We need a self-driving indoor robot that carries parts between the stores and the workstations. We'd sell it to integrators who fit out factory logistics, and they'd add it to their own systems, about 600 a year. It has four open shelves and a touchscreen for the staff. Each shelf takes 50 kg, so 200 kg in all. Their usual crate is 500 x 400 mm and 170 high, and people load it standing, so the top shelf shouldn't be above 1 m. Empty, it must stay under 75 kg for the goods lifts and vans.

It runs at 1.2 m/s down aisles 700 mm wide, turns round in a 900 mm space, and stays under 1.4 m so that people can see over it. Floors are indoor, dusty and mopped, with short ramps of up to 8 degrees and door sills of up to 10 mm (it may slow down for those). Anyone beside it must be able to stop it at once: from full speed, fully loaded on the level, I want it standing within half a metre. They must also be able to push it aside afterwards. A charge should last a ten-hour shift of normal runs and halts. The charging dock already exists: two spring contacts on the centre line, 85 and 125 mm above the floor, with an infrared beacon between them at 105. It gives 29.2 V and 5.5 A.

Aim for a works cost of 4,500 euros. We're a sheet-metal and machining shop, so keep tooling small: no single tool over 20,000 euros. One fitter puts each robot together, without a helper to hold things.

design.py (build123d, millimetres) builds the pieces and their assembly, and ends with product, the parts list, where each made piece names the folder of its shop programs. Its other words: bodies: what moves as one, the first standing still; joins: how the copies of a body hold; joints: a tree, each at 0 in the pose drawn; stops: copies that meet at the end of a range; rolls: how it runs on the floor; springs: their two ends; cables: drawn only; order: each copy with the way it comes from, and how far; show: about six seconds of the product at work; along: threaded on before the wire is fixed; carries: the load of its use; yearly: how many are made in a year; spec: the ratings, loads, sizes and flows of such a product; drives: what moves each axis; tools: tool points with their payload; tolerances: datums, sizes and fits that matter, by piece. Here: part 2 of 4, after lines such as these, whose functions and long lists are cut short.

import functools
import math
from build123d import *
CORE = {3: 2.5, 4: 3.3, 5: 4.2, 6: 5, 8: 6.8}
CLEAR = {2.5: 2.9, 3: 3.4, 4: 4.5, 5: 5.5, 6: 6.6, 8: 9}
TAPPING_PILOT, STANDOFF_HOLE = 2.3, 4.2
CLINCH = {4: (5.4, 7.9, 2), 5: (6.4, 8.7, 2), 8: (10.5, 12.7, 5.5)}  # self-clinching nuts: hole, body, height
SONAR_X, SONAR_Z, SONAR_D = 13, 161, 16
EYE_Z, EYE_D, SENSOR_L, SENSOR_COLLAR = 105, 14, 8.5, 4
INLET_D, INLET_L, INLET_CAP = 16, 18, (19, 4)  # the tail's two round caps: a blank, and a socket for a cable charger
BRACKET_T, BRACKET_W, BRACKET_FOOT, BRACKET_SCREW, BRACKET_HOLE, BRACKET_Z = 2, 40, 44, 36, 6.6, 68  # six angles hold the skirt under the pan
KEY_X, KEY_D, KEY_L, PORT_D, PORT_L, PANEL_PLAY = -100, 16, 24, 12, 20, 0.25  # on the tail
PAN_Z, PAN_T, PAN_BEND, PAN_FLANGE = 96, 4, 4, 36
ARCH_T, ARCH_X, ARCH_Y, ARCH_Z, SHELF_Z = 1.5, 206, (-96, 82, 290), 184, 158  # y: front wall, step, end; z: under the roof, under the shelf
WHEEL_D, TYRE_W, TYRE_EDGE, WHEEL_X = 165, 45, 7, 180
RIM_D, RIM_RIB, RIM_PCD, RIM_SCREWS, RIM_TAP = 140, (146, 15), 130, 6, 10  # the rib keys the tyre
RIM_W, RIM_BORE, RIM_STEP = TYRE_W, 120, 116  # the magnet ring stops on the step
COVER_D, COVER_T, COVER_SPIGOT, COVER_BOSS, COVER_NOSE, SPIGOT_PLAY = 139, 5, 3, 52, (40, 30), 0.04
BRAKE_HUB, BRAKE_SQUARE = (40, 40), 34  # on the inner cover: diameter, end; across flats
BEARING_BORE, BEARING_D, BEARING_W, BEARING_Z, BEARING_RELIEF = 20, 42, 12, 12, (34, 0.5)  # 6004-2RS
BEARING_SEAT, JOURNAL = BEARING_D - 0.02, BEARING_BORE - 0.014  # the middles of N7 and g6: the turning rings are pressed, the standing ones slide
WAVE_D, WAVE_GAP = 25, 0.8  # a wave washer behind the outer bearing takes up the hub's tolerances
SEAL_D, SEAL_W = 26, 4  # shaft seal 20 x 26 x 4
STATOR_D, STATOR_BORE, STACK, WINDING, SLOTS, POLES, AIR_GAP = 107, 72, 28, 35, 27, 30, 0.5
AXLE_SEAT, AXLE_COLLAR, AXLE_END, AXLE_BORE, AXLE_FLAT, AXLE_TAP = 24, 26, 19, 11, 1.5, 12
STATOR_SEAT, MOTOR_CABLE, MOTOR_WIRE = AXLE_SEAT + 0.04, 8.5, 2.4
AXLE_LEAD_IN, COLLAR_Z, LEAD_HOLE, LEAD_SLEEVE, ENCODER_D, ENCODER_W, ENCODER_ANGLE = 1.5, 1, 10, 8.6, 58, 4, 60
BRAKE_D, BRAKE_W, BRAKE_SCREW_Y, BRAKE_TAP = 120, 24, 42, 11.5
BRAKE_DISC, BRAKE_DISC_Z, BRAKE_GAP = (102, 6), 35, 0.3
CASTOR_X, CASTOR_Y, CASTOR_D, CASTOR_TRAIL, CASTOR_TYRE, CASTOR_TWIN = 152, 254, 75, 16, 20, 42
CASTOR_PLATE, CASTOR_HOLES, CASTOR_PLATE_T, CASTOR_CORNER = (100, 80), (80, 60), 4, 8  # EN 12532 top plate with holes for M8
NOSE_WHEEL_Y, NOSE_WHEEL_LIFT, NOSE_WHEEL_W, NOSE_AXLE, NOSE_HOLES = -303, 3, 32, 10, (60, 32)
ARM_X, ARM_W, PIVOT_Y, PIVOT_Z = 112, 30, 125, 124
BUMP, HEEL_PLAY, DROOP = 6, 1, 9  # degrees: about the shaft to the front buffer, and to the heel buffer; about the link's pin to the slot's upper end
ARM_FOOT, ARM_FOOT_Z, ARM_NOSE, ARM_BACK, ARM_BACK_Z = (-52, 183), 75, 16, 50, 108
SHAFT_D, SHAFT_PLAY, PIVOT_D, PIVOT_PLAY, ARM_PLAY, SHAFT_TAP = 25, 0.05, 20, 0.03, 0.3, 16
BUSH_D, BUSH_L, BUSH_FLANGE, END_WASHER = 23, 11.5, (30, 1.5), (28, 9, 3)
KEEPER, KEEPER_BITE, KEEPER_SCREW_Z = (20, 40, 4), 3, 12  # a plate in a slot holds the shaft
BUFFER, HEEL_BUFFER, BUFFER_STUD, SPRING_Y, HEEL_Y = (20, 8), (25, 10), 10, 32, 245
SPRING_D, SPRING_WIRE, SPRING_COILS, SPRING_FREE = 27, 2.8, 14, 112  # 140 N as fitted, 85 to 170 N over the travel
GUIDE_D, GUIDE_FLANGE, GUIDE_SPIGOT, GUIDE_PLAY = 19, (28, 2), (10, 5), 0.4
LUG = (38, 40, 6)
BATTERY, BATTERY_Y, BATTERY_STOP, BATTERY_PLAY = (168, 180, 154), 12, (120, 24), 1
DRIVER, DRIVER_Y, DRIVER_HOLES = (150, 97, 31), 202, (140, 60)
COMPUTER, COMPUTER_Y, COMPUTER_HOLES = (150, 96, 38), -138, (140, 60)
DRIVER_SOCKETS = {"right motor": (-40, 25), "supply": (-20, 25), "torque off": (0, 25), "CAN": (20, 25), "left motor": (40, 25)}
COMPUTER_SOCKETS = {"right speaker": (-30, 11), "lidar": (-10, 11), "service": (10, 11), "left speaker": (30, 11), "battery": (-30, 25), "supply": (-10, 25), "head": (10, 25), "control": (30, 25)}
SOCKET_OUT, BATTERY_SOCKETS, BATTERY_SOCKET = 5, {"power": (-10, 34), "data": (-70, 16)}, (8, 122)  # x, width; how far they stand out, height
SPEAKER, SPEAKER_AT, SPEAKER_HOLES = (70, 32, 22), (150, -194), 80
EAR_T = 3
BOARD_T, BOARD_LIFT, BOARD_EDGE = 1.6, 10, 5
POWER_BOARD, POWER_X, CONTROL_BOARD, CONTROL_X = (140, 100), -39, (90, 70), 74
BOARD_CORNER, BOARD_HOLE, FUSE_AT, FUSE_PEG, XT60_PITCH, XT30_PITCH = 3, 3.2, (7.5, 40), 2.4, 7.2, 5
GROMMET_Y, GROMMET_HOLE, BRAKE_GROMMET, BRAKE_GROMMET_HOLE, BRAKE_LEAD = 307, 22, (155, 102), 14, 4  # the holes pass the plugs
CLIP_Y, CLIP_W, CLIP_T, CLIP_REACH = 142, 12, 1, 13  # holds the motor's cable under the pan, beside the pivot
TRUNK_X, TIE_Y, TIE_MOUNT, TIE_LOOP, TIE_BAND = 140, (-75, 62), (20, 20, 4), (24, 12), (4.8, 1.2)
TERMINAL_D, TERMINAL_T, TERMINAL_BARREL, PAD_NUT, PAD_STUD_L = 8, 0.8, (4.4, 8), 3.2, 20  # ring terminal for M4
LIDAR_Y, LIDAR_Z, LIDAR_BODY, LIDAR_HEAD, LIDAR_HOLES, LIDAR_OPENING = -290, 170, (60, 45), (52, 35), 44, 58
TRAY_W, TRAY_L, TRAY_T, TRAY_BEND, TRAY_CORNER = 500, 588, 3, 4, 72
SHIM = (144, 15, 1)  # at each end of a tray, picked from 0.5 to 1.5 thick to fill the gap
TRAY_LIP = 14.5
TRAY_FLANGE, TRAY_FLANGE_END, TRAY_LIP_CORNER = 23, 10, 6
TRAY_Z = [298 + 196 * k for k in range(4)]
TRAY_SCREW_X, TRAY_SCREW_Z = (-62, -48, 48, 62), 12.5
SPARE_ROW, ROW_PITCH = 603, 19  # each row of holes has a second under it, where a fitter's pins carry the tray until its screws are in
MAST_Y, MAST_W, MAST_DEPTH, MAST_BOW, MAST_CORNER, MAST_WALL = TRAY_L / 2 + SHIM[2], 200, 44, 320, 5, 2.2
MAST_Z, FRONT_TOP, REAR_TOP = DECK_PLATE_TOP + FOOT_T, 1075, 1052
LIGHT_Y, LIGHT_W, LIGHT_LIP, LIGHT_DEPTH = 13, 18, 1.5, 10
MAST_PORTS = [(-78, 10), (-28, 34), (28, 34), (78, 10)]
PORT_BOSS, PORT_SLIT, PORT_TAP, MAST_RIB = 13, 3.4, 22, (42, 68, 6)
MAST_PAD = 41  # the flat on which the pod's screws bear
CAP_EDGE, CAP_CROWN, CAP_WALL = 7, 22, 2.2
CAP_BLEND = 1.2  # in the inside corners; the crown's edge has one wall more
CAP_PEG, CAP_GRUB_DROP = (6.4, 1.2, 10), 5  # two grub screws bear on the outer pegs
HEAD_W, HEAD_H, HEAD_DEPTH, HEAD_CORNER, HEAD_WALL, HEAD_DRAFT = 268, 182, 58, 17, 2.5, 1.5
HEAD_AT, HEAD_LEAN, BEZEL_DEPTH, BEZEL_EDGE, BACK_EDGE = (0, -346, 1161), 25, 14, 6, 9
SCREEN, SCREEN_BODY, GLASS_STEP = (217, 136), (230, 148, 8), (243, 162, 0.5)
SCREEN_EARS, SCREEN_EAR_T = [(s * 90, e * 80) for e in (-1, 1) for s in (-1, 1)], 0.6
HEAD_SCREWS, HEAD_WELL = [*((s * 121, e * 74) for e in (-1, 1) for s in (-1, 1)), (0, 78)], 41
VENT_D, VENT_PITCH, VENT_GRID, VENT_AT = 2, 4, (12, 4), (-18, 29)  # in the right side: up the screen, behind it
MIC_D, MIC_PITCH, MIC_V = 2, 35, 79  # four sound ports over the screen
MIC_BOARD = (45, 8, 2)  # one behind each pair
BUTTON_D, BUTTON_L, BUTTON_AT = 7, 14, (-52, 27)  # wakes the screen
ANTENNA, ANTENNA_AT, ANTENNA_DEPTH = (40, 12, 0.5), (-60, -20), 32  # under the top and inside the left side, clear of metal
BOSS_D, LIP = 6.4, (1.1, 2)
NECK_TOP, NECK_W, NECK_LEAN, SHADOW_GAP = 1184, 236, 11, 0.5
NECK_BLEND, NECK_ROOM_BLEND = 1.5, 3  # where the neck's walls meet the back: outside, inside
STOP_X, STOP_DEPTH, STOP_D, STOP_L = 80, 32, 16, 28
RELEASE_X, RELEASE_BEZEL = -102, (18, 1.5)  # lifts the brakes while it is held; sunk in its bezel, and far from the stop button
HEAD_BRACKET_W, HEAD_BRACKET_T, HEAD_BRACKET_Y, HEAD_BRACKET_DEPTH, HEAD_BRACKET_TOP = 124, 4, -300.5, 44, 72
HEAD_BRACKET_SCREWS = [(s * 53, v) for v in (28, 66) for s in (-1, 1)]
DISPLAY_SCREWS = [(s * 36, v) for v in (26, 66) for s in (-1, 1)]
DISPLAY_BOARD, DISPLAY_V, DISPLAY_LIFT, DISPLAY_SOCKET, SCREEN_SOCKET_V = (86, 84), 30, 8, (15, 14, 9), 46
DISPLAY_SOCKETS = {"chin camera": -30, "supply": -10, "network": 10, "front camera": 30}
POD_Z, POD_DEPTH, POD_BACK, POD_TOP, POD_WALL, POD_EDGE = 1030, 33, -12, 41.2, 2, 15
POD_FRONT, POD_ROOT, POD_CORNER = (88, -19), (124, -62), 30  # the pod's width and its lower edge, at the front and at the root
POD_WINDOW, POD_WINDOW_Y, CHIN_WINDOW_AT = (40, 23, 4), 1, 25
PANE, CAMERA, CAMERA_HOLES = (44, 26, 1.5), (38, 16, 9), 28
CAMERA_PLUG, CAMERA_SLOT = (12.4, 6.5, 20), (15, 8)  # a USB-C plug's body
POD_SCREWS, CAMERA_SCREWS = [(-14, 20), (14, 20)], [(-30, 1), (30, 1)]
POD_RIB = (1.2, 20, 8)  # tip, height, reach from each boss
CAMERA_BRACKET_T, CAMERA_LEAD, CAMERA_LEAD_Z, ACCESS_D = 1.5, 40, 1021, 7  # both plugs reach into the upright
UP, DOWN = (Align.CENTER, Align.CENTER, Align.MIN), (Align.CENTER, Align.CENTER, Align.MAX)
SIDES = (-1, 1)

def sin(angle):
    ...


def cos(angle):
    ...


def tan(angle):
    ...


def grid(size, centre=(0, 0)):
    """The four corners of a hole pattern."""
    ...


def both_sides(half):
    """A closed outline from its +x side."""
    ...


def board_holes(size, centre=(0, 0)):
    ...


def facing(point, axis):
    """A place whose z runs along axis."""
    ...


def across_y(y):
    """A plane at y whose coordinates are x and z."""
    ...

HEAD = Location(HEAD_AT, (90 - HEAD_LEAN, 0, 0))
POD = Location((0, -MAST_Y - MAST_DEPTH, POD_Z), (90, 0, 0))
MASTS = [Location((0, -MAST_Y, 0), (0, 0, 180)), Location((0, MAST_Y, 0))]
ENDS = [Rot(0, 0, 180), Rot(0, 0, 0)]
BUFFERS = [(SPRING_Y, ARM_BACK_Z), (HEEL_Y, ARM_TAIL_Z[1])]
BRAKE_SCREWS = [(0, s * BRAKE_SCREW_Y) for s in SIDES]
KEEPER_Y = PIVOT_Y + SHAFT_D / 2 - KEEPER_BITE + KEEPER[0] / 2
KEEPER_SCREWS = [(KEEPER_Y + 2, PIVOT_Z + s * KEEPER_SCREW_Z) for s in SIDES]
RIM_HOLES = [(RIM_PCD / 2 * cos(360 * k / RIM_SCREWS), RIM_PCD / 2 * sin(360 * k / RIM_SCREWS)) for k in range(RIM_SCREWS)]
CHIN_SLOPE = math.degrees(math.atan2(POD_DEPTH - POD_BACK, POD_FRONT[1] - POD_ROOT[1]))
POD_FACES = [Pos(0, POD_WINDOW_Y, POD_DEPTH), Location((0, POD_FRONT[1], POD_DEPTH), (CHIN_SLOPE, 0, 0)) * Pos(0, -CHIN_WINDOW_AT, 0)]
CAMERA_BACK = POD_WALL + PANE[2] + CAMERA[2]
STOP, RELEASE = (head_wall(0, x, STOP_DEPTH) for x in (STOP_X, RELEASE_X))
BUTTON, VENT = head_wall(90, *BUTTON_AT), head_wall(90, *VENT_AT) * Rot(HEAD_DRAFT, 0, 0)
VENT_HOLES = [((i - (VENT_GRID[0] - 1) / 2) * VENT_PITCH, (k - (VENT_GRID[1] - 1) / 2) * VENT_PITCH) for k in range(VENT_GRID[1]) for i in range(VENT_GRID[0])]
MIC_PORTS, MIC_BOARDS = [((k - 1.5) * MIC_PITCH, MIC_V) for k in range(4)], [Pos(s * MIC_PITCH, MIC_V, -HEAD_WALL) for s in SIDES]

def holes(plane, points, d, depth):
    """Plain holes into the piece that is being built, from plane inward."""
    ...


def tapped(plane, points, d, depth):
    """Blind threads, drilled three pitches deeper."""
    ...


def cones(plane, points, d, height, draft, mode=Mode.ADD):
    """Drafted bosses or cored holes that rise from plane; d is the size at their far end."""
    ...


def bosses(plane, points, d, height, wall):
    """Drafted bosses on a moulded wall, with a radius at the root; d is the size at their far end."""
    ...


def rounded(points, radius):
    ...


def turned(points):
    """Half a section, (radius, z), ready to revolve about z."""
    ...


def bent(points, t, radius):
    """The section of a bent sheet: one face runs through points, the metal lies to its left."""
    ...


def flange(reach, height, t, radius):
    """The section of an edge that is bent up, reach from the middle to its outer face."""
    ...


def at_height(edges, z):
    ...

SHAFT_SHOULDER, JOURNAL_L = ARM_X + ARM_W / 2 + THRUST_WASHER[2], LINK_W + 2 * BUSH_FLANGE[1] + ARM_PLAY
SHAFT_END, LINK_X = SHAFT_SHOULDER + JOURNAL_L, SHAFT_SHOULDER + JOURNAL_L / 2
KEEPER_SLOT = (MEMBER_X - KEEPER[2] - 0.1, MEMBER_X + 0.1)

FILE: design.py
def make_pivot_shaft():
    """Runs through both side members and both rockers; each link turns between a shoulder and an end washer."""
    body, journal = (SHAFT_D - SHAFT_PLAY) / 2, (PIVOT_D - PIVOT_PLAY) / 2
    half = [(0, SHAFT_END), (journal - 0.5, SHAFT_END), (journal, SHAFT_END - 0.5), (journal, SHAFT_SHOULDER), (body - 0.5, SHAFT_SHOULDER), (body, SHAFT_SHOULDER - 0.5)]
    with BuildPart() as part:
        revolve(turned([*half, *((r, -z) for r, z in reversed(half))]), Axis.Z)
        with Locations((SHAFT_D / 2 - KEEPER_BITE, 0, KEEPER_SLOT[0])):
            Box(SHAFT_D, SHAFT_D, KEEPER_SLOT[1] - KEEPER_SLOT[0], align=(Align.MIN, Align.CENTER, Align.MIN), mode=Mode.SUBTRACT)
        for s in SIDES:
            tapped(facing((0, 0, s * SHAFT_END), (0, 0, s)), [(0, 0)], 8, SHAFT_TAP)
    return part.part


def keeper_outline():
    """From the side, (y, z)."""
    with BuildSketch() as sketch:
        with Locations((KEEPER_Y, PIVOT_Z)):
            RectangleRounded(*KEEPER[:2], 3)
        with Locations(*KEEPER_SCREWS):
            Circle(BRACKET_HOLE / 2, mode=Mode.SUBTRACT)
    return sketch.sketch


def make_shaft_keeper():
    with BuildPart() as part:
        extrude(keeper_outline(), KEEPER[2])
    return part.part


def ring(outer, inner, height):
    with BuildPart() as part:
        Cylinder(outer / 2, height, align=UP)
        Cylinder(inner / 2, height, align=UP, mode=Mode.SUBTRACT)
    return part.part


def rubber_buffer(d, height):
    with BuildPart() as part:
        Cylinder(d / 2, height, align=UP)
        Cylinder(3, BUFFER_STUD, align=DOWN)
    return part.part


def stop_level(seat, size, swing):
    """The height that a buffer's rim reaches when the rocker has swung so far about the shaft."""
    (y, z), (d, height) = seat, size
    return PIVOT_Z + (abs(y - PIVOT_Y) + d / 2) * sin(swing) + (z + height - PIVOT_Z) * cos(swing)


SPRING_LUG_Z, STOP_LUG_Z = ARCH_Z - LUG[2], stop_level(BUFFERS[1], HEEL_BUFFER, HEEL_PLAY)
SPRING_L, GUIDE_L = SPRING_LUG_Z - GUIDE_FLANGE[1] - ARM_BACK_Z, round(SPRING_LUG_Z - stop_level(BUFFERS[0], BUFFER, BUMP), 1)


def make_wheel_spring():
    return ring(SPRING_D, SPRING_D - 2 * SPRING_WIRE, SPRING_L)


def make_spring_guide():
    """The spring's upper seat, with a spigot in the lug; the front buffer, which centres the spring's foot, stops on its tip."""
    (flange, t), (spigot, height), stem = GUIDE_FLANGE, GUIDE_SPIGOT, GUIDE_D / 2
    with BuildPart() as part:
        revolve(turned([(0, -GUIDE_L), (stem - 1, -GUIDE_L), (stem, 1 - GUIDE_L), (stem, -t), (flange / 2, -t), (flange / 2, 0), (spigot / 2, 0), (spigot / 2, height - 1), (spigot / 2 - 1, height), (0, height)]), Axis.Z)
    return part.part


def make_bush():
    with BuildPart() as part:
        Cylinder(BUSH_FLANGE[0] / 2, BUSH_FLANGE[1], align=UP)
        Cylinder(BUSH_D / 2, BUSH_L - BUSH_FLANGE[1], align=DOWN)
        Hole(PIVOT_D / 2 + 0.01)
    return part.part


# ---- Drive wheel: z runs outward from the tyre's middle, x points to the floor
AXLE_STEP = ARM_X + ARM_W / 2 - WHEEL_X
AXLE_TAIL, AXLE_TIP = AXLE_STEP - ARM_W - 2, BEARING_Z + BEARING_W
LEAD_Z, SEAT_END, COVER_FACE = (COLLAR_Z - BEARING_Z) / 2, BEARING_Z - WAVE_GAP, RIM_W / 2 + COVER_T


def make_axle():
    """The thread in its tip takes the fitter's mandrel, along which the magnets slide over the stator."""
    end, seat, journal, collar = AXLE_END / 2, STATOR_SEAT / 2, JOURNAL / 2, AXLE_COLLAR / 2
    with BuildPart() as part:
        revolve(turned([(0, AXLE_TAIL), (end - 0.5, AXLE_TAIL), (end, AXLE_TAIL + 0.5), (end, AXLE_STEP), (journal, AXLE_STEP + AXLE_LEAD_IN), (journal, -BEARING_Z), (collar, -BEARING_Z), (collar, COLLAR_Z),
                        (seat, COLLAR_Z), (seat, SEAT_END - 0.4), (seat - 0.4, SEAT_END), (journal, SEAT_END), (journal, AXLE_TIP - 0.5), (journal - 0.5, AXLE_TIP), (0, AXLE_TIP)]), Axis.Z)
        for radius, start, stop in ((end, AXLE_STEP - ARM_W, AXLE_STEP), (AXLE_SEAT / 2, COLLAR_Z, SEAT_END)):
            with Locations((radius - AXLE_FLAT, 0, start)):
                Box(5, AXLE_COLLAR, stop - start, align=(Align.MIN, Align.CENTER, Align.MIN), mode=Mode.SUBTRACT)
        holes(facing((0, 0, AXLE_TAIL), (0, 0, -1)), [(0, 0)], AXLE_BORE, COLLAR_Z - 1 - AXLE_TAIL)
        holes(Plane.YZ.offset(collar), [(0, LEAD_Z)], LEAD_HOLE, collar)
        tapped(Pos(0, 0, AXLE_TIP), [(0, 0)], 8, AXLE_TAP)
    return part.part


def rim_face():
    """The rim's outside, (radius, z), with a rib whose flanks stand at 45 degrees."""
    rim, rib, half = RIM_D / 2, RIM_RIB[0] / 2, RIM_RIB[1] / 2
    side = [(rim, RIM_W / 2), (rim, half + rib - rim), (rib, half)]
    return [*((r, -z) for r, z in side), *reversed(side)]


def make_rim():
    bore, step, face = RIM_BORE / 2, RIM_STEP / 2, RIM_W / 2
    with BuildPart() as part:
        revolve(turned([*rim_face(), (bore + 0.5, face), (bore, face - 0.5), (bore, -STACK / 2), (step, -STACK / 2), (step, 0.5 - face), (step + 0.5, -face)]), Axis.Z)
        for s in SIDES:
            tapped(Location((0, 0, s * face), (90 - 90 * s, 0, 0)), RIM_HOLES, 4, RIM_TAP)
    return part.part


def hub_cover(bore, nose):
    """A cover that centres in that bore of the rim; nose: the outline of its middle, (radius, z), from the face outward."""
    seat, inner, relief = RIM_W / 2, RIM_W / 2 - COVER_SPIGOT, AXLE_TIP + BEARING_RELIEF[1]
    bearing, boss, spigot, rim, seal, top = BEARING_SEAT / 2, COVER_BOSS / 2, (bore - SPIGOT_PLAY) / 2, COVER_D / 2, SEAL_D / 2, nose[-1][1]
    with BuildPart() as part:
        revolve(turned([(bearing + 0.5, BEARING_Z), (boss - 0.5, BEARING_Z), (boss, BEARING_Z + 0.5), (boss, inner), (spigot - 0.3, inner), (spigot, inner + 0.3), (spigot, seat), (rim, seat), (rim, COVER_FACE - 0.5), (rim - 0.5, COVER_FACE),
                        *nose, (seal + 0.5, top), (seal, top - 0.5), (seal, relief), (BEARING_RELIEF[0] / 2, relief), (BEARING_RELIEF[0] / 2, AXLE_TIP), (bearing, AXLE_TIP), (bearing, BEARING_Z + 0.5)]), Axis.Z)
        holes(Plane.XY.offset(COVER_FACE), RIM_HOLES, CLEAR[4], COVER_T)
    return part.part


OUTER_NOSE = [(COVER_NOSE[0] / 2 + COVER_NOSE[1] - COVER_FACE, COVER_FACE), (COVER_NOSE[0] / 2, COVER_NOSE[1])]
INNER_NOSE = [(BRAKE_HUB[0] / 2, COVER_FACE), (BRAKE_HUB[0] / 2, BRAKE_HUB[1] - 0.5), (BRAKE_HUB[0] / 2 - 0.5, BRAKE_HUB[1])]
SQUARE_Z = COVER_FACE + 1


def make_outer_cover():
    return hub_cover(RIM_BORE, OUTER_NOSE)


def make_inner_cover():
    """Its square nose drives the brake's disc."""
    cover = hub_cover(RIM_STEP, INNER_NOSE)
    with BuildPart() as part:
        add(cover)
        with BuildSketch(Plane.XY.offset(SQUARE_Z)):
            Circle(BRAKE_HUB[0])
            Rectangle(BRAKE_SQUARE, BRAKE_SQUARE, mode=Mode.SUBTRACT)
        extrude(amount=BRAKE_HUB[1] - SQUARE_Z, mode=Mode.SUBTRACT)
    return part.part


def tyre_body():
    with BuildPart() as part:
        Cylinder(WHEEL_D / 2, TYRE_W)
        fillet(part.edges().filter_by(GeomType.CIRCLE), TYRE_EDGE)
    return part.part


def make_tyre():
    """Vulcanised on to the blasted and primed rim."""
    body = tyre_body()
    with BuildPart() as part:
        add(body)
        revolve(turned([(0, -RIM_W / 2), *rim_face(), (0, RIM_W / 2)]), Axis.Z, mode=Mode.SUBTRACT)
    return part.part


def make_brake():
    face = Plane.XY.offset(AXLE_STEP + BRAKE_W)
    with BuildPart() as part:
        with Locations((0, 0, AXLE_STEP)):
            Cylinder(BRAKE_D / 2, BRAKE_W, align=UP)
        chamfer(part.edges().filter_by(GeomType.CIRCLE), 1)
        holes(face, [(0, 0)], BEARING_BORE + 0.1, BRAKE_W)
        holes(face, [(0, 0)], BRAKE_HUB[0] + 2, AXLE_STEP + BRAKE_W + BRAKE_HUB[1] + 1)
        with Locations((0, 0, -BRAKE_DISC_Z)):
            Cylinder(BRAKE_DISC[0] / 2 + 1, BRAKE_DISC[1] + 2 * BRAKE_GAP, mode=Mode.SUBTRACT)
        holes(Location((0, 0, AXLE_STEP), (180, 0, 0)), BRAKE_SCREWS, 6, BRAKE_TAP)
    return part.part


def make_brake_disc():
    with BuildPart() as part:
        Cylinder(BRAKE_DISC[0] / 2, BRAKE_DISC[1])
        with BuildSketch():
            RectangleRounded(BRAKE_SQUARE + 0.1, BRAKE_SQUARE + 0.1, 4)
        extrude(amount=BRAKE_DISC[1], both=True, mode=Mode.SUBTRACT)
    return part.part


def make_stator():
    """Laminations with their coils on a die-cast carrier; the bore has a flat."""
    yoke = STATOR_BORE / 2 + 4
    with BuildPart() as part:
        Cylinder(STATOR_D / 2, STACK)
        with PolarLocations(STATOR_D / 2, SLOTS, 180 / SLOTS):
            Box(2 * (STATOR_D / 2 - yoke), 1.6, STACK, mode=Mode.SUBTRACT)
        with PolarLocations(yoke + 6, SLOTS):
            Box(10, 7, WINDING)
        Hole(STATOR_BORE / 2)
        with Locations((0, 0, COLLAR_Z)):
            Cylinder(STATOR_BORE / 2, 4, align=UP)
            Cylinder(18, SEAT_END - COLLAR_Z - 0.5, align=UP)
        with BuildSketch():
            Circle(AXLE_SEAT / 2)
            split(bisect_by=Plane.YZ.offset(AXLE_SEAT / 2 - AXLE_FLAT), keep=Keep.BOTTOM)
        extrude(amount=STACK, both=True, mode=Mode.SUBTRACT)
    return part.part


def make_magnet_ring():
    bore = STATOR_D / 2 + AIR_GAP
    with BuildPart() as part:
        Cylinder(RIM_BORE / 2 - 0.03, STACK)
        Hole(bore)
        with PolarLocations(bore, POLES):
            Box(6, 1.2, STACK, mode=Mode.SUBTRACT)
    return part.part


def make_encoder_ring():
    return ring(ENCODER_D, COVER_BOSS + 0.06, ENCODER_W)


def make_encoder_head():
    with BuildPart() as part:
        with Locations((ENCODER_D / 2 + 0.5, 0, COLLAR_Z)):
            Box(5, 12, COLLAR_Z + BEARING_Z + ENCODER_W, align=(Align.MIN, Align.CENTER, Align.MAX))
    return part.part


def make_bearing_inner():
    return ring(27, BEARING_BORE, BEARING_W)


def make_bearing_outer():
    return ring(BEARING_D, 27.4, BEARING_W)


def make_wave_washer():
    return ring(WAVE_D, BEARING_BORE + 0.2, WAVE_GAP)


def make_shaft_seal():
    return ring(SEAL_D, BEARING_BORE, SEAL_W)


def make_hub_plug():
    with BuildPart() as part:
        Cylinder(SEAL_D / 2, SEAL_W, align=UP)
        holes(facing((0, 0, 0), (0, 0, -1)), [(0, 0)], SEAL_D - 4, SEAL_W - 1.5)
    return part.part


# ---- Castors: each about its swivel axis, on the floor
CASTOR_RACE_Z, CASTOR_PLATE_Z = 83, PAN_Z - CASTOR_PLATE_T


def make_castor_plate():
    with BuildPart() as part:
        with BuildSketch(Plane.XY.offset(PAN_Z)):
            RectangleRounded(*CASTOR_PLATE, CASTOR_CORNER)
            with Locations(*grid(CASTOR_HOLES)):
                Circle(CLEAR[8] / 2, mode=Mode.SUBTRACT)
        extrude(amount=-CASTOR_PLATE_T)
        with Locations((0, 0, CASTOR_RACE_Z)):
            Cylinder(27, PAN_Z - CASTOR_RACE_Z, align=UP)
            Cylinder(6, 20, align=DOWN)
    return part.part


def make_castor_body():
    with BuildPart() as part:
        with BuildSketch(Plane.YZ):
            with Locations((-CASTOR_TRAIL, CASTOR_D / 2)):
                Circle(CASTOR_D / 2 - 5)
            Polygon((-CASTOR_TRAIL, 15), (19, 40), (19, CASTOR_RACE_Z - 3), (-CASTOR_TRAIL, CASTOR_RACE_Z - 3), align=None)
        extrude(amount=(CASTOR_TWIN - CASTOR_TYRE) / 2 - 1, both=True)
        with Locations((0, 0, CASTOR_RACE_Z)):
            Cylinder(26, 6, align=DOWN)
        holes(Plane.XY.offset(CASTOR_RACE_Z), [(0, 0)], 12.1, 20.2)
        holes(Plane.YZ.offset(CASTOR_TWIN / 2), [(-CASTOR_TRAIL, CASTOR_D / 2)], 10.1, CASTOR_TWIN)
    return part.part


def small_wheel(width):
    """A 75 mm wheel about z: rounded tread, dished faces, a hub and six spokes."""
    with BuildPart() as part:
        Cylinder(CASTOR_D / 2, width)
        fillet(part.edges().filter_by(GeomType.CIRCLE), 5)
        for s in SIDES:
            with BuildSketch(Plane.XY.offset(s * width / 2)):
                Circle(CASTOR_D / 2 - 11)
                Circle(11, mode=Mode.SUBTRACT)
                with PolarLocations(0, 3, angular_range=180):
                    Rectangle(CASTOR_D, 4, mode=Mode.SUBTRACT)
            extrude(amount=-s * 4, mode=Mode.SUBTRACT)
    return part.part


def make_castor_wheels():
    wheel = small_wheel(CASTOR_TYRE)
    with BuildPart() as part:
        Cylinder(5, CASTOR_TWIN)
        with Locations(*((0, 0, s * CASTOR_TWIN / 2) for s in SIDES)):
            add(wheel)
    return part.part


NOSE_AXLE_Z = CASTOR_D / 2 + NOSE_WHEEL_LIFT


def make_nose_fork():
    with BuildPart() as part:
        with BuildSketch(Plane.YZ):
            Polygon((-23, PAN_Z), (-10, NOSE_AXLE_Z), (10, NOSE_AXLE_Z), (23, PAN_Z), align=None)
            with Locations((0, NOSE_AXLE_Z)):
                Circle(10)
        extrude(amount=NOSE_WHEEL_W / 2 + 3.5, both=True)
        Box(NOSE_WHEEL_W + 1, CASTOR_D, PAN_Z - CASTOR_PLATE_T, align=UP, mode=Mode.SUBTRACT)
        with BuildSketch(Plane.XY.offset(PAN_Z)):
            RectangleRounded(NOSE_HOLES[0] + 18, NOSE_HOLES[1] + 18, 6)
            with Locations(*grid(NOSE_HOLES)):
                Circle(CLEAR[8] / 2, mode=Mode.SUBTRACT)
        extrude(amount=-CASTOR_PLATE_T)
        holes(Plane.YZ.offset(NOSE_WHEEL_W), [(0, NOSE_AXLE_Z)], NOSE_AXLE + 0.1, 2 * NOSE_WHEEL_W)
    return part.part


def make_nose_wheel():
    wheel = small_wheel(NOSE_WHEEL_W)
    with BuildPart() as part:
        add(wheel)
        Cylinder(NOSE_AXLE / 2, NOSE_WHEEL_W + 9)
    return part.part


# ---- Uprights: y runs outward from the inner face
def mast_outline(inset=0.0):
    with BuildSketch() as sketch:
        with Locations((0, MAST_DEPTH - MAST_BOW)):
            Circle(MAST_BOW - inset)
        with Locations((0, inset)):
            Rectangle(MAST_W - 2 * inset, 2 * MAST_DEPTH, align=(Align.CENTER, Align.MIN), mode=Mode.INTERSECT)
        fillet(sketch.vertices().filter_by(lambda v: v.Y > MAST_DEPTH / 3 and abs(v.X) > MAST_W / 4), MAST_CORNER - inset)
    return sketch.sketch


@functools.cache
def mast_section():
    """Three cells, four open screw ports, ribs for the trays' screws and a light channel in each edge."""
    channel = LIGHT_W + 2 * LIGHT_LIP
    with BuildSketch() as cells:
        add(mast_outline(MAST_WALL))
        Rectangle(MAST_W - 2 * (LIGHT_DEPTH + MAST_WALL), 3 * MAST_DEPTH, mode=Mode.INTERSECT)
        with Locations((0, MAST_PAD)):
            Rectangle(MAST_W, MAST_DEPTH, align=(Align.CENTER, Align.MIN), mode=Mode.SUBTRACT)
        with Locations(*((s * sum(MAST_RIB[:2]) / 2, 0) for s in SIDES)):
            Rectangle(MAST_RIB[1] - MAST_RIB[0], 2 * MAST_RIB[2], mode=Mode.SUBTRACT)
        with Locations(*MAST_PORTS):
            Circle(PORT_BOSS / 2, mode=Mode.SUBTRACT)
        for x, y in MAST_PORTS:
            with Locations((x, 0)):
                Rectangle(MAST_WALL if y > MAST_DEPTH / 2 else 2 * MAST_WALL, 2 * y, mode=Mode.SUBTRACT)
            if y > MAST_DEPTH / 2:
                with Locations((x, MAST_DEPTH)):
                    Rectangle(4 * MAST_WALL, 2 * (MAST_DEPTH - y), mode=Mode.SUBTRACT)
            with Locations((x, y)):
                Circle(CORE[8] / 2)
                Rectangle(PORT_BOSS / 2 + 0.5, PORT_SLIT, rotation=90 if y < MAST_DEPTH / 2 else 90 - math.copysign(90, x), align=(Align.MIN, Align.CENTER))
    with BuildSketch() as sketch:
        add(mast_outline())
        add(cells.sketch, mode=Mode.SUBTRACT)
        with Locations(*((s * (MAST_W - LIGHT_DEPTH - LIGHT_LIP) / 2, LIGHT_Y) for s in SIDES)):
            Rectangle(LIGHT_DEPTH - LIGHT_LIP, channel, mode=Mode.SUBTRACT)
        with Locations(*((s * MAST_W / 2, LIGHT_Y) for s in SIDES)):
            Rectangle(4 * LIGHT_LIP, LIGHT_W, mode=Mode.SUBTRACT)
    return sketch.sketch


MAST_ROWS = [z - drop for z in (*(z + TRAY_SCREW_Z for z in TRAY_Z), SPARE_ROW) for drop in (0, ROW_PITCH)]
MAST_TAPS = [(x, z - MAST_Z) for z in MAST_ROWS for x in TRAY_SCREW_X]


def upright(length):
    with BuildPart() as part:
        extrude(mast_section(), length, dir=(0, 0, 1))
        holes(Plane.XZ, MAST_TAPS, 5, MAST_RIB[2])
        holes(Rot(0, 180, 0), MAST_PORTS, 8, PORT_TAP)
    return part.part


POD_SCREW_HOLES = [(x, POD_Z + y - MAST_Z) for x, y in POD_SCREWS]


def make_front_upright():
    profile = upright(FRONT_TOP - MAST_Z)
    with BuildPart() as part:
        add(profile)
        holes(Plane.XY.offset(FRONT_TOP - MAST_Z), MAST_PORTS[1:3], 8, PORT_TAP)
        holes(Plane.XZ, POD_SCREW_HOLES, ACCESS_D, MAST_WALL)
        holes(across_y(MAST_PAD), POD_SCREW_HOLES, CLEAR[3], MAST_DEPTH - MAST_PAD)
        holes(across_y(MAST_PAD), [(0, CAMERA_LEAD_Z - MAST_Z)], CAMERA_LEAD, MAST_DEPTH - MAST_PAD)
    return part.part


CAP_GRUBS = [(x, REAR_TOP - CAP_GRUB_DROP - MAST_Z) for x, _ in MAST_PORTS[::3]]


def make_rear_upright():
    profile = upright(REAR_TOP - MAST_Z)
    with BuildPart() as part:
        add(profile)
        holes(Plane.XZ, CAP_GRUBS, 3, MAST_PORTS[0][1])
    return part.part


def diffuser_points():
    """A hat section whose face lies flush in the channel's mouth; y runs outward from the channel's floor."""
    play, wall = 0.2, 1.4
    face, legs, neck = LIGHT_W / 2 - play, LIGHT_W / 2 + LIGHT_LIP - play, LIGHT_DEPTH - LIGHT_LIP - play
    return both_sides([(face - wall, LIGHT_DEPTH - wall), (face - wall, neck - wall), (legs - wall, neck - wall), (legs - wall, 0), (legs, 0), (legs, neck), (face, neck), (face, LIGHT_DEPTH)])


def diffuser(length):
    with BuildPart() as part:
        extrude(rounded(diffuser_points(), 0), length, dir=(0, 0, 1))
    return part.part


def make_front_diffuser():
    return diffuser(FRONT_TOP - MAST_Z)


def make_rear_diffuser():
    return diffuser(REAR_TOP - MAST_Z)


STRIP_L, STRIP_Z = 750, 14


def make_light_strip():
    with BuildPart() as part:
        with Locations((0, 0, STRIP_Z)):
            Box(10, 0.8, STRIP_L, align=(Align.CENTER, Align.MIN, Align.MIN))
        with Locations(Plane.XZ.offset(-0.8)), Locations((0, STRIP_Z + STRIP_L / 2)), GridLocations(0, STRIP_L / 23, 1, 23):
            Box(5, 5, 1.6, align=DOWN)
    return part.part


@functools.cache
def cap_body(wall=0.0):
    rise = CAP_CROWN - CAP_EDGE
    arch = ((MAST_W / 2) ** 2 + rise ** 2) / (2 * rise)
    with BuildPart() as part:
        extrude(mast_outline(wall), CAP_CROWN + 1, dir=(0, 0, 1), taper=1)
        with Locations((0, 0, CAP_CROWN - arch)):
            Cylinder(arch - wall, 3 * MAST_DEPTH, rotation=(90, 0, 0), mode=Mode.INTERSECT)
    return part.part


def cap_room():
    """The hollow, rounded wherever two walls meet."""
    body = cap_body(CAP_WALL)
    with BuildPart() as part:
        add(body)
        roof, flat_wall = part.faces().sort_by(Axis.Z)[-1], part.faces().sort_by(Axis.Y)[0]
        fillet(roof.edges() + flat_wall.edges().filter_by(lambda e: e.length < CAP_EDGE), CAP_BLEND)
    return part.part


def make_rear_cap():
    room = cap_room()
    with BuildPart() as part:
        add(cap_body())
        fillet(part.faces().sort_by(Axis.Z)[-1].edges(), CAP_BLEND + CAP_WALL)
        add(room, mode=Mode.SUBTRACT)
        peg, rib, length = CAP_PEG
        for x, y in MAST_PORTS:
            roof = cap_body(CAP_WALL).find_intersection_points(Axis((x, y, 1), (0, 0, 1)))[-1][0].Z
            with BuildSketch(Plane.XY.offset(-length)), Locations((x, y)):
                Circle(peg / 2)
                with GridLocations(peg + rib, peg + rib, 2, 2):
                    Rectangle(peg, peg, mode=Mode.SUBTRACT)
            extrude(amount=roof + 1 + length, taper=-0.5)
    return part.part


TRAY_FLAT = (TRAY_W - 2 * (TRAY_BEND + TRAY_T), TRAY_L - 2 * (TRAY_BEND + TRAY_T))
TRAY_LIP_L, TRAY_FLANGE_L = TRAY_FLAT[1] - 2 * TRAY_CORNER, TRAY_FLAT[0] - 2 * TRAY_CORNER


def make_tray():
    with BuildPart() as part:
        with BuildSketch():
            RectangleRounded(*TRAY_FLAT, TRAY_CORNER)
        extrude(amount=TRAY_T)
        for end in ENDS:
            extrude(end * (Plane.XZ * flange(TRAY_W / 2, TRAY_LIP, TRAY_T, TRAY_BEND)), TRAY_LIP_L / 2, both=True)
            extrude(end * (Plane.YZ * flange(TRAY_L / 2, TRAY_FLANGE, TRAY_T, TRAY_BEND)), TRAY_FLANGE_L / 2, both=True)
        fillet(at_height(part.edges(), TRAY_LIP).filter_by(Axis.X), TRAY_LIP_CORNER)
        with BuildSketch(Plane.XZ):
            for s in SIDES:
                add(rounded([(s * MAST_W / 2, TRAY_FLANGE), (s * TRAY_FLANGE_L / 2, TRAY_FLANGE_END), (s * TRAY_FLANGE_L / 2, TRAY_FLANGE)], 0))
            with Locations(*((x, TRAY_SCREW_Z) for x in TRAY_SCREW_X)):
                Circle(CLEAR[5] / 2)
        extrude(amount=TRAY_L, both=True, mode=Mode.SUBTRACT)
    return part.part


def shim_outline():
    """Its slots are open below, so that it drops in over the started screws."""
    with BuildSketch() as sketch:
        with Locations((0, TRAY_BEND + TRAY_T + SHIM[1] / 2)):
            RectangleRounded(*SHIM[:2], 2)
        with Locations(*((x, TRAY_SCREW_Z / 2) for x in TRAY_SCREW_X)):
            SlotCenterToCenter(TRAY_SCREW_Z, CLEAR[5], rotation=90, mode=Mode.SUBTRACT)
    return sketch.sketch


def make_tray_shim():
    with BuildPart() as part:
        extrude(shim_outline(), SHIM[2])
    return part.part


# ---- Head: z is square to the screen, y runs up it
def head_half(way, depth, edge, wall=0.0):
    """The bezel's (way 1) or the back's (way -1) body from the parting, or with wall the room in it."""
    with BuildPart() as part:
        with BuildSketch(Plane.XY.offset(-BEZEL_DEPTH)):
            RectangleRounded(HEAD_W - 2 * wall, HEAD_H - 2 * wall, HEAD_CORNER - wall)
        extrude(amount=way * (depth - wall), taper=HEAD_DRAFT)
        fillet(part.faces().sort_by(Axis.Z)[-(way > 0)].edges(), edge - wall)
    return part.part


def lip_outline(inset):
    with BuildSketch(Plane.XY.offset(-BEZEL_DEPTH)) as sketch:
        RectangleRounded(HEAD_W - 2 * inset, HEAD_H - 2 * inset, HEAD_CORNER - inset)
    return sketch.sketch


WELL_FLOOR = HEAD_WELL - HEAD_DEPTH
SCREEN_BACK = -HEAD_WALL - SCREEN_BODY[2]


def make_head_bezel():
    body, room = head_half(1, BEZEL_DEPTH, BEZEL_EDGE), head_half(1, BEZEL_DEPTH, BEZEL_EDGE, HEAD_WALL)
    with BuildPart() as part:
        add(body)
        extrude(lip_outline(HEAD_WALL - LIP[0]), -LIP[1])
        extrude(lip_outline(HEAD_WALL), -LIP[1], mode=Mode.SUBTRACT)
        add(room, mode=Mode.SUBTRACT)
        with BuildSketch():
            RectangleRounded(*GLASS_STEP[:2], 8)
        extrude(amount=-GLASS_STEP[2], mode=Mode.SUBTRACT)
        with BuildSketch():
            RectangleRounded(*SCREEN, 1.5)
        extrude(amount=-HEAD_WALL, mode=Mode.SUBTRACT)
        cones(Pos(0, 0, -HEAD_WALL), MIC_PORTS, MIC_D, HEAD_WALL, -2, Mode.SUBTRACT)
        inside = Location((0, 0, -HEAD_WALL), (180, 0, 0))
        for points, tip in ((SCREEN_EARS, SCREEN_BACK + SCREEN_EAR_T), (HEAD_SCREWS, WELL_FLOOR + HEAD_WALL)):
            cones(inside, [(x, -y) for x, y in points], BOSS_D - 0.6, -tip - HEAD_WALL, 0.5)
            cones(Pos(0, 0, tip), points, TAPPING_PILOT - 0.1, -tip - HEAD_WALL, 0.5, Mode.SUBTRACT)
    return part.part

def neck(wall=0.0):
    """The fan that carries the upright's inner face up into the head's back."""
    foot = FRONT_TOP + SHADOW_GAP
    back = -MAST_Y + (NECK_TOP - foot) * tan(NECK_LEAN)
    with BuildPart() as part:
        for z, width, y in ((foot, MAST_W, -MAST_Y), (NECK_TOP, NECK_W, back)):
            with BuildSketch(Plane.XY.offset(z)), Locations((0, y - wall)):
                Rectangle(width - 2 * wall, 35, align=(Align.CENTER, Align.MAX))
        loft(ruled=True)
        fillet(part.edges().filter_by(lambda e: e.length > 50 and abs(e.center().X) > 50).sort_by(Axis.Y)[-2:], 4 - wall)
    return HEAD.inverse() * part.part


@functools.cache
def head_back_body(wall=0.0):
    """The back with its neck, or with wall the room in it, less the notch for the upright."""
    shell, fan = head_half(-1, HEAD_DEPTH - BEZEL_DEPTH, BACK_EDGE, wall), neck(wall)
    with BuildPart() as notch:
        extrude(MASTS[0] * Pos(0, 0, FRONT_TOP + SHADOW_GAP) * mast_outline(-SHADOW_GAP), 40, dir=(0, 0, -1))
    with BuildPart() as part:
        add(shell)
        add(fan)
        root = part.faces().filter_by(Plane.XY).sort_by(Axis.Z)[0].inner_wires()[0]
        fillet(root.edges().sort_by(Axis.Y)[1:], NECK_ROOM_BLEND if wall else NECK_BLEND)
        add(HEAD.inverse() * notch.part, mode=Mode.SUBTRACT)
    return part.part


def head_wells():
    """The room of the sunk screws."""
    with BuildPart() as part:
        cones(Pos(0, 0, -HEAD_DEPTH), HEAD_SCREWS, BOSS_D, HEAD_WELL, 0.5)
        cones(Pos(0, 0, WELL_FLOOR), HEAD_SCREWS, CLEAR[3], HEAD_WALL, 1)
    return part.part


def head_rebate():
    with BuildPart() as part:
        extrude(lip_outline(HEAD_WALL - LIP[0] - 0.15), -LIP[1] - 0.3)
    return part.part


def head_back_moulding():
    body, room, wells, rebate = head_back_body(), head_back_body(HEAD_WALL), head_wells(), head_rebate()
    with BuildPart() as part:
        add(body)
        add(room, mode=Mode.SUBTRACT)
        add(rebate, mode=Mode.SUBTRACT)
        for x, y in HEAD_BRACKET_SCREWS:
            floor = min(p.Z for p, _ in room.find_intersection_points(Axis((x, y, 0), (0, 0, -1))))
            cones(Pos(x, y, floor - 1), [(0, 0)], BOSS_D - 0.6, 1 - floor - HEAD_BRACKET_DEPTH, 0.5)
            cones(Location((x, y, -HEAD_BRACKET_DEPTH), (180, 0, 0)), [(0, 0)], TAPPING_PILOT - 0.1, -floor - HEAD_BRACKET_DEPTH - 0.5, 0.5, Mode.SUBTRACT)
        cones(Pos(0, 0, HEAD_WALL - 1 - HEAD_DEPTH), HEAD_SCREWS, BOSS_D + 3.4, HEAD_WELL + 1, 0.5)
        add(wells, mode=Mode.SUBTRACT)
        holes(VENT * Pos(0, 0, 1), VENT_HOLES, VENT_D, HEAD_WALL + 2)
    return part.part


def make_head_back():
    moulding = head_back_moulding()
    with BuildPart() as part:
        add(moulding)
        for at, d in ((STOP, STOP_D), (RELEASE, STOP_D), (BUTTON, BUTTON_D)):
            holes(at, [(0, 0, 1)], d + PANEL_PLAY, HEAD_WALL + 2)
    return part.part


def head_point(v, w):
    """(y, z) of a point in the head's middle plane."""
    return tuple((HEAD * Pos(0, v, w)).position)[1:]


HEAD_BRACKET_END = head_point(HEAD_BRACKET_TOP, -HEAD_BRACKET_DEPTH)
HEAD_BRACKET_LINE = [(-MAST_Y - MAST_DEPTH - 1, FRONT_TOP), (HEAD_BRACKET_Y, FRONT_TOP), (HEAD_BRACKET_Y, HEAD_BRACKET_END[1] - (HEAD_BRACKET_END[0] - HEAD_BRACKET_Y) / tan(HEAD_LEAN)), HEAD_BRACKET_END]
HEAD_FOOT_SCREWS = [(x, -MAST_Y - y) for x, y in MAST_PORTS[1:3]]
HEAD_LEAD, HEAD_LEAD_Y = 25, -MAST_Y - 27.2


def make_head_bracket():
    t = HEAD_BRACKET_T
    with BuildPart() as part:
        extrude(Plane.YZ * bent(HEAD_BRACKET_LINE, t, t), HEAD_BRACKET_W / 2, both=True)
        foot, plate = Plane.XY.offset(FRONT_TOP + t), HEAD * Pos(0, 0, t - HEAD_BRACKET_DEPTH)
        holes(foot, HEAD_FOOT_SCREWS, CLEAR[8], t)
        holes(foot, [(0, HEAD_LEAD_Y)], HEAD_LEAD, t)
        holes(plate, HEAD_BRACKET_SCREWS, CLEAR[3], t)
        holes(plate, DISPLAY_SCREWS, STANDOFF_HOLE, t)
    return part.part


# ---- Camera pod: z stands out from the upright's crown, y is up
@functools.cache
def pod_loft(wall=0.0):
    flank = math.degrees(math.atan2((POD_ROOT[0] - POD_FRONT[0]) / 2, POD_DEPTH - POD_BACK))
    with BuildPart() as part:
        for z in (POD_BACK - 20, POD_DEPTH - wall):
            share = (z - POD_BACK) / (POD_DEPTH - POD_BACK)
            width, chin = (a + (b - a) * share for a, b in zip(POD_ROOT, POD_FRONT))
            with BuildSketch(Plane.XY.offset(z)), Locations((0, chin + wall / sin(CHIN_SLOPE))):
                Rectangle(width - 2 * wall / cos(flank), 80 - chin - wall / sin(CHIN_SLOPE), align=(Align.CENTER, Align.MIN))
        loft(ruled=True)
        fillet(part.edges().filter_by(lambda e: e.bounding_box().size.Z > 1 and e.center().Y < 0), POD_CORNER - wall)
        fillet(part.faces().sort_by(Axis.Z)[-1].edges().filter_by(lambda e: e.center().Y < 70), POD_EDGE - wall)
    return part.part


def pod_surroundings():
    """What the pod lies against: the upright's bowed face and the head's chin."""
    with BuildPart() as part:
        with Locations((0, 0, -MAST_BOW)):
            Cylinder(MAST_BOW, 400, rotation=(90, 0, 0))
        with Locations(POD.inverse() * HEAD * Pos(0, -HEAD_H / 2 - SHADOW_GAP, 0)):
            Box(300, 200, 400, align=(Align.CENTER, Align.MIN, Align.CENTER))
    return part.part


def pod_windows():
    """Both openings, cut along the mould's pull."""
    width, height, corner = POD_WINDOW
    with BuildSketch(Plane.XY.offset(POD_DEPTH + 1)) as sketch:
        for face, slope in zip(POD_FACES, (0, CHIN_SLOPE)):
            with Locations((0, face.position.Y + POD_WALL / 2 * sin(slope))):
                RectangleRounded(width, (height - 2 * sin(slope)) * cos(slope), corner)
    return sketch.sketch


def make_camera_pod():
    body, room, surroundings = pod_loft(), pod_loft(POD_WALL), pod_surroundings()
    with BuildPart() as part:
        add(body)
        add(room, mode=Mode.SUBTRACT)
        extrude(pod_windows(), -POD_DEPTH, mode=Mode.SUBTRACT)
        inside = Pos(0, 0, POD_DEPTH - POD_WALL) * Rot(0, 180, 0)
        rib, height, reach = POD_RIB
        (left, row), (right, _) = POD_SCREWS
        with BuildSketch(Plane.XY.offset(POD_DEPTH - POD_WALL - height)), Locations((0, row)):
            Rectangle(right - left + 2 * reach, rib)
            with Locations((left, reach / 2), (right, reach / 2)):
                Rectangle(rib, reach)
        extrude(amount=height + POD_WALL / 2, taper=-0.5)
        for points, tip in ((POD_SCREWS, -1), (CAMERA_SCREWS, POD_DEPTH - CAMERA_BACK)):
            bosses(inside, points, BOSS_D - 0.8, POD_DEPTH - POD_WALL - tip, POD_WALL)
            cones(Pos(0, 0, tip), points, TAPPING_PILOT - 0.1, 10, 0.5, Mode.SUBTRACT)
        add(surroundings, mode=Mode.SUBTRACT)
        split(bisect_by=across_y(POD_TOP), keep=Keep.TOP)
    return part.part


def pane_outline():
    with BuildSketch() as sketch:
        RectangleRounded(*PANE[:2], 4)
    return sketch.sketch


def make_camera_window():
    with BuildPart() as part:
        extrude(pane_outline(), PANE[2])
    return part.part


CAMERA_BRACKET_W = 2 * CAMERA_SCREWS[1][0] + 10
CAMERA_KNEE = (POD_FRONT[1] + CAMERA_BACK * tan(CHIN_SLOPE / 2), POD_DEPTH - CAMERA_BACK)
CAMERA_BRACKET_LINE = [(POD_WINDOW_Y + CAMERA[1] / 2 + 2, CAMERA_KNEE[1]), CAMERA_KNEE, tuple((POD_FACES[1] * Pos(0, 1 - CAMERA[1] / 2, -CAMERA_BACK)).position)[1:]]
CAMERA_TAPS = [(s * CAMERA_HOLES / 2, 0) for s in SIDES]


def make_camera_bracket():
    t = CAMERA_BRACKET_T
    with BuildPart() as part:
        extrude(Plane.YZ * bent(CAMERA_BRACKET_LINE, t, t), CAMERA_BRACKET_W / 2, both=True)
        holes(Plane.XY.offset(CAMERA_KNEE[1]), CAMERA_SCREWS, CLEAR[3], t)
        for face in POD_FACES:
            holes(face * Pos(0, 0, -CAMERA_BACK), CAMERA_TAPS, CLEAR[3], t)
            with BuildSketch(Plane(face * Pos(0, 0, -CAMERA_BACK))):
                SlotOverall(*CAMERA_SLOT)
            extrude(amount=-t, mode=Mode.SUBTRACT)
    return part.part


# ---- Boards
def board(size):
    with BuildPart() as part:
        with BuildSketch():
            RectangleRounded(*size, BOARD_CORNER)
            with Locations(*board_holes(size)):
                Circle(BOARD_HOLE / 2, mode=Mode.SUBTRACT)
        extrude(amount=BOARD_T)
    return part.part


def make_power_board():
    bare = board(POWER_BOARD)
    with BuildPart() as part:
        add(bare)
        holes(Plane.XY.offset(BOARD_T), [FUSE_AT], FUSE_PEG, BOARD_T)
    return part.part


def make_control_board():
    return board(CONTROL_BOARD)


# ---- Bought units
def make_battery():
    with BuildPart() as part:
        Box(*BATTERY, align=UP)
        fillet(part.edges(), 5)
        for x, width in BATTERY_SOCKETS.values():
            with Locations((x, BATTERY[1] / 2, BATTERY_SOCKET[1])):
                Box(width, 2 * BATTERY_SOCKET[0], 16)
    return part.part


def finned_unit(size, pattern, side, sockets):
    """A finned case on a base plate with four ears; sockets stand on one end at (x, z)."""
    width, length, height = size
    with BuildPart() as part:
        Box(width, length, EAR_T, align=UP)
        Box(width - 24, length, height, align=UP)
        with Locations((0, 0, height)), GridLocations(9, 0, 13, 1):
            Box(5, length, 6, align=DOWN, mode=Mode.SUBTRACT)
        with Locations(*((x, side * length / 2, z) for x, z in sockets)):
            Box(16, 2 * SOCKET_OUT, 11)
        holes(Plane.XY.offset(EAR_T), grid(pattern), CLEAR[4], EAR_T)
    return part.part


def make_motor_driver():
    return finned_unit(DRIVER, DRIVER_HOLES, 1, DRIVER_SOCKETS.values())


def make_navigation_computer():
    return finned_unit(COMPUTER, COMPUTER_HOLES, -1, COMPUTER_SOCKETS.values())


def make_speaker():
    with BuildPart() as part:
        Box(*SPEAKER, align=UP)
        fillet(part.edges().filter_by(Axis.Z), 6)
        with BuildSketch():
            SlotCenterToCenter(SPEAKER_HOLES, 12)
        extrude(amount=EAR_T)
        with BuildSketch():
            SlotOverall(SPEAKER[0] - 10, SPEAKER[1] - 6)
        extrude(amount=3, mode=Mode.SUBTRACT)
        holes(Plane.XY.offset(EAR_T), [(s * SPEAKER_HOLES / 2, 0) for s in SIDES], CLEAR[4], EAR_T)
    return part.part


def make_lidar():
    with BuildPart() as part:
        Box(LIDAR_BODY[0], LIDAR_BODY[0], LIDAR_BODY[1], align=UP)
        fillet(part.edges().filter_by(Axis.Z), 6)
        Cylinder(LIDAR_HEAD[0] / 2, LIDAR_BODY[1] + LIDAR_HEAD[1], align=UP)
        fillet(part.edges().sort_by(Axis.Z)[-1], 3)
        holes(Rot(180, 0, 0), grid((LIDAR_HOLES, LIDAR_HOLES)), 3, 8)
    return part.part


def barrel_sensor(d):
    """A round sensor that goes into the end panel from behind, up to its collar, and ends flush with the skirt."""
    with BuildPart() as part:
        Cylinder(d / 2, SENSOR_L, align=UP)
        Cylinder(d / 2 + 1.5, SENSOR_COLLAR, align=DOWN)
        holes(Plane.XY.offset(SENSOR_L), [(0, 0)], d - 4, 0.6)
    return part.part


def make_ultrasonic_sensor():
    return barrel_sensor(SONAR_D)


def make_docking_sensor():
    return barrel_sensor(EYE_D)


def make_camera():
    """With its USB-C plug in place."""
    with BuildPart() as part:
        Box(*CAMERA, align=UP)
        fillet(part.edges().filter_by(Axis.Z), 3)
        holes(Plane.XY.offset(CAMERA[2]), [(-7, 0), (7, 0)], 8, 1)
        holes(Rot(180, 0, 0), CAMERA_TAPS, 3, 6)
        with BuildSketch():
            SlotOverall(*CAMERA_PLUG[:2])
        extrude(amount=-CAMERA_PLUG[2])
    return part.part


def make_touchscreen():
    with BuildPart() as part:
        with Locations((0, 0, -HEAD_WALL)):
            Box(*SCREEN_BODY, align=DOWN)
        with BuildSketch(Plane.XY.offset(-HEAD_WALL)):
            RectangleRounded(SCREEN[0] - 0.6, SCREEN[1] - 0.6, 1.5)
        extrude(amount=HEAD_WALL - GLASS_STEP[2])
        with Locations(*((x, y - math.copysign(2, y), SCREEN_BACK) for x, y in SCREEN_EARS)):
            Box(12, 12, SCREEN_EAR_T, align=UP)
        holes(Plane.XY.offset(SCREEN_BACK + SCREEN_EAR_T), SCREEN_EARS, CLEAR[3], SCREEN_EAR_T)
    return part.part


def make_display_computer():
    with BuildPart() as part:
        with Locations((0, DISPLAY_V, 0)):
            Box(*DISPLAY_BOARD, BOARD_T, align=UP)
            with Locations((0, 8, BOARD_T)):
                Box(40, 40, 3, align=UP)
                with GridLocations(4.75, 0, 9, 1):
                    Box(2, 40, 12, align=UP)
        with Locations(*(Pos(x, DISPLAY_V - DISPLAY_BOARD[1] / 2, BOARD_T) for x in DISPLAY_SOCKETS.values()), Location((DISPLAY_BOARD[0] / 2, SCREEN_SOCKET_V, BOARD_T), (0, 0, 90))):
            Box(*DISPLAY_SOCKET, align=(Align.CENTER, Align.MIN, Align.MIN))
        holes(Plane.XY.offset(BOARD_T), DISPLAY_SCREWS, BOARD_HOLE, BOARD_T)
    return part.part


def make_stop_button():
    with BuildPart() as part:
        Cylinder(11, 4, align=UP)
        Cylinder(7, 10, align=UP)
        with Locations((0, 0, 9)):
            Cylinder(14.5, 10, align=UP)
        fillet(part.edges().sort_by(Axis.Z)[-1], 5)
        Cylinder(STOP_D / 2, STOP_L, align=DOWN)
    return part.part


def make_release_button():
    d, height = RELEASE_BEZEL
    with BuildPart() as part:
        Cylinder(d / 2, height, align=UP)
        chamfer(part.edges().sort_by(Axis.Z)[-1], 0.8)
        holes(Plane.XY.offset(height), [(0, 0)], d - 5, 1)
        Cylinder(STOP_D / 2, STOP_L, align=DOWN)
    return part.part


def make_screen_button():
    with BuildPart() as part:
        Cylinder(BUTTON_D / 2 + 1, 1, align=UP)
        Cylinder(BUTTON_D / 2 - 0.5, 3, align=UP)
        fillet(part.edges().sort_by(Axis.Z)[-1], 1.5)
        Cylinder(BUTTON_D / 2, BUTTON_L, align=DOWN)
    return part.part


def make_antenna():
    with BuildPart() as part:
        Box(*ANTENNA, align=DOWN)
    return part.part


def make_microphone_board():
    with BuildPart() as part:
        Box(*MIC_BOARD, align=DOWN)
    return part.part


def make_key_switch():
    with BuildPart() as part:
        Cylinder(KEY_D / 2 + 2, 2.5, align=UP)
        chamfer(part.edges().sort_by(Axis.Z)[-1], 1)
        Cylinder(KEY_D / 2, KEY_L, align=DOWN)
        with BuildSketch(Plane.YZ), Locations((0, 11)):
            RectangleRounded(14, 18, 5)
        extrude(amount=1.2, both=True)
    return part.part


def make_service_socket():
    with BuildPart() as part:
        with BuildSketch():
            RectangleRounded(30, 15, 3)
        extrude(amount=1.5)
        Cylinder(PORT_D / 2, PORT_L, align=DOWN)
        with BuildSketch(Plane.XY.offset(1.5)):
            SlotOverall(9, 3.4)
        extrude(amount=-7, mode=Mode.SUBTRACT)
    return part.part


def tail_fitting(length):
    """The charging socket with its cap shut, or the blank beside it; it seats on the end panel."""
    with BuildPart() as part:
        Cylinder(INLET_CAP[0] / 2, INLET_CAP[1], align=UP)
        fillet(part.edges().sort_by(Axis.Z)[-1], 1)
        Cylinder(INLET_D / 2, length, align=DOWN)
    return part.part


def nut(d, across, height):
    with BuildPart() as part:
        with BuildSketch():
            RegularPolygon(across / 2, 6, major_radius=False)
            Circle(d / 2, mode=Mode.SUBTRACT)
        extrude(amount=height)
    return part.part


def grommet(hole, wall, web, lip):
    """Its tapered lip, below z = 0, is pushed through the hole."""
    r = hole / 2
    with BuildPart() as part:
        revolve(turned([(r - web, -lip), (r, -lip), (r + lip / 2, 0), (r, 0), (r, wall), (r + lip, wall), (r + lip, wall + lip), (r - web, wall + lip)]), Axis.Z)
    return part.part


def make_grommet():
    """Slit, and a little narrower than the motor's cable, which it grips."""
    return grommet(GROMMET_HOLE, PAN_T, (GROMMET_HOLE - MOTOR_CABLE + 0.2) / 2, 2)


def make_brake_grommet():
    return grommet(BRAKE_GROMMET_HOLE, ARCH_T, (BRAKE_GROMMET_HOLE - BRAKE_LEAD + 0.2) / 2, 2)


def make_cable_clip():
    """A P-clip about its screw, hanging under z = 0; the cable runs along y."""
    r = MOTOR_CABLE / 2
    with BuildPart() as part:
        with BuildSketch(Plane.XZ):
            with Locations((-CLIP_REACH, -r - CLIP_T)):
                Circle(r + CLIP_T)
            with Locations((-CLIP_REACH, 0)):
                Rectangle(CLIP_REACH + CLIP_W / 2, 2 * CLIP_T, align=(Align.MIN, Align.MAX))
            with Locations((-CLIP_REACH, -r - CLIP_T)):
                Circle(r, mode=Mode.SUBTRACT)
        extrude(amount=CLIP_W / 2, both=True)
        holes(Plane.XY, [(0, 0)], CLEAR[4], 2 * CLIP_T)
    return part.part


def make_head_grommet():
    return grommet(HEAD_LEAD, HEAD_BRACKET_T, 1.2, 1)


def make_hole_plug():
    r = ACCESS_D / 2
    with BuildPart() as part:
        revolve(turned([(0, -MAST_WALL - 1.5), (r - 0.3, -MAST_WALL - 1.5), (r + 0.5, -MAST_WALL), (r, -MAST_WALL), (r, 0), (r + 1, 0), (r + 0.5, 0.6), (0, 0.6)]), Axis.Z)
    return part.part


def make_cable_seal():
    return ring(AXLE_BORE + 0.5, MOTOR_CABLE - 0.2, 12)


def make_loom_tie():
    """A cable tie on its mount, round the loom."""
    (width, height), (band, t) = TIE_LOOP, TIE_BAND
    with BuildPart() as part:
        with BuildSketch(Plane.XZ), Locations((0, TIE_MOUNT[2] + height / 2)):
            RectangleRounded(width + 2 * t, height + 2 * t, 2 + t)
            RectangleRounded(width, height, 2, mode=Mode.SUBTRACT)
        extrude(amount=band / 2, both=True)
        Box(*TIE_MOUNT, align=UP)
    return part.part


def make_ring_terminal():
    d, length = TERMINAL_BARREL
    with BuildPart() as part:
        Cylinder(TERMINAL_D / 2, TERMINAL_T, align=UP)
        Box(d - 1, TERMINAL_D + 1, TERMINAL_T, align=(Align.CENTER, Align.MIN, Align.MIN))
        Hole(CLEAR[4] / 2)
        with Locations((0, TERMINAL_D + length / 2, TERMINAL_T / 2)):
            Cylinder(d / 2, length, rotation=(90, 0, 0))
    return part.part


def clinch_nut(d):
    hole, body, height = CLINCH[d]
    with BuildPart() as part:
        Cylinder(body / 2, height, align=UP)
        Cylinder(hole / 2, 0.9, align=DOWN)
        Hole(d / 2)
    return part.part


def make_grub_screw():
    with BuildPart() as part:
        Cylinder(1.5, 6, align=DOWN)
        chamfer(part.edges().sort_by(Axis.Z)[0], 0.35)
        with BuildSketch():
            RegularPolygon(0.75, 6, major_radius=False)
        extrude(amount=-2.3, mode=Mode.SUBTRACT)
    return part.part


def make_camera_grommet():
    return grommet(CAMERA_LEAD, MAST_DEPTH - MAST_PAD, 1.2, 1)


def make_lead_sleeve():
    return ring(LEAD_HOLE + 0.2, LEAD_SLEEVE, (AXLE_COLLAR - AXLE_BORE) / 2)


def lock_nut(d, across, height, collar):
    body = nut(d, across, height)
    with BuildPart() as part:
        add(body)
        Cylinder(0.47 * across, collar, align=UP)
        Hole(d / 2)
    return part.part


def make_pad_stud():
    with BuildPart() as part:
        Cylinder(2, PAD_STUD_L, align=UP)
    return part.part


# Head diameter, head height, key: ISO 4762, ISO 7380 and ISO 7049
CAP_HEADS = {6: (10, 6, 5), 8: (13, 8, 6)}
BUTTON_HEADS = {2.9: (5.5, 2.4, 2), 3: (5.7, 1.65, 2), 4: (7.6, 2.2, 2.5), 5: (9.5, 2.75, 3), 6: (10.5, 3.3, 4)}


@functools.cache
def screw(d, length, cap=False):
    head, height, key = (CAP_HEADS if cap else BUTTON_HEADS)[d]
    with BuildPart() as part:
        with BuildSketch(Plane.XZ):
            with BuildLine():
                crown = head / 2 - 0.5 if cap else head / 4
                edge = height - 0.5 if cap else height / 6
                Polyline((crown, height), (0, height), (0, -length), (d / 2 - 0.4, -length), (d / 2, 0.4 - length), (d / 2, 0), (head / 2, 0), (head / 2, edge))
                RadiusArc((head / 2, edge), (crown, height), -(0.5 if cap else head / 2))
            make_face()
        revolve(axis=Axis.Z)
        with BuildSketch(Plane.XY.offset(height)):
            RegularPolygon(key / 2, 6, major_radius=False)
        extrude(amount=-0.55 * height, mode=Mode.SUBTRACT)
    return part.part


# ---- Places
def from_above(points, z):
    return [Pos(x, y, z) for x, y in points]
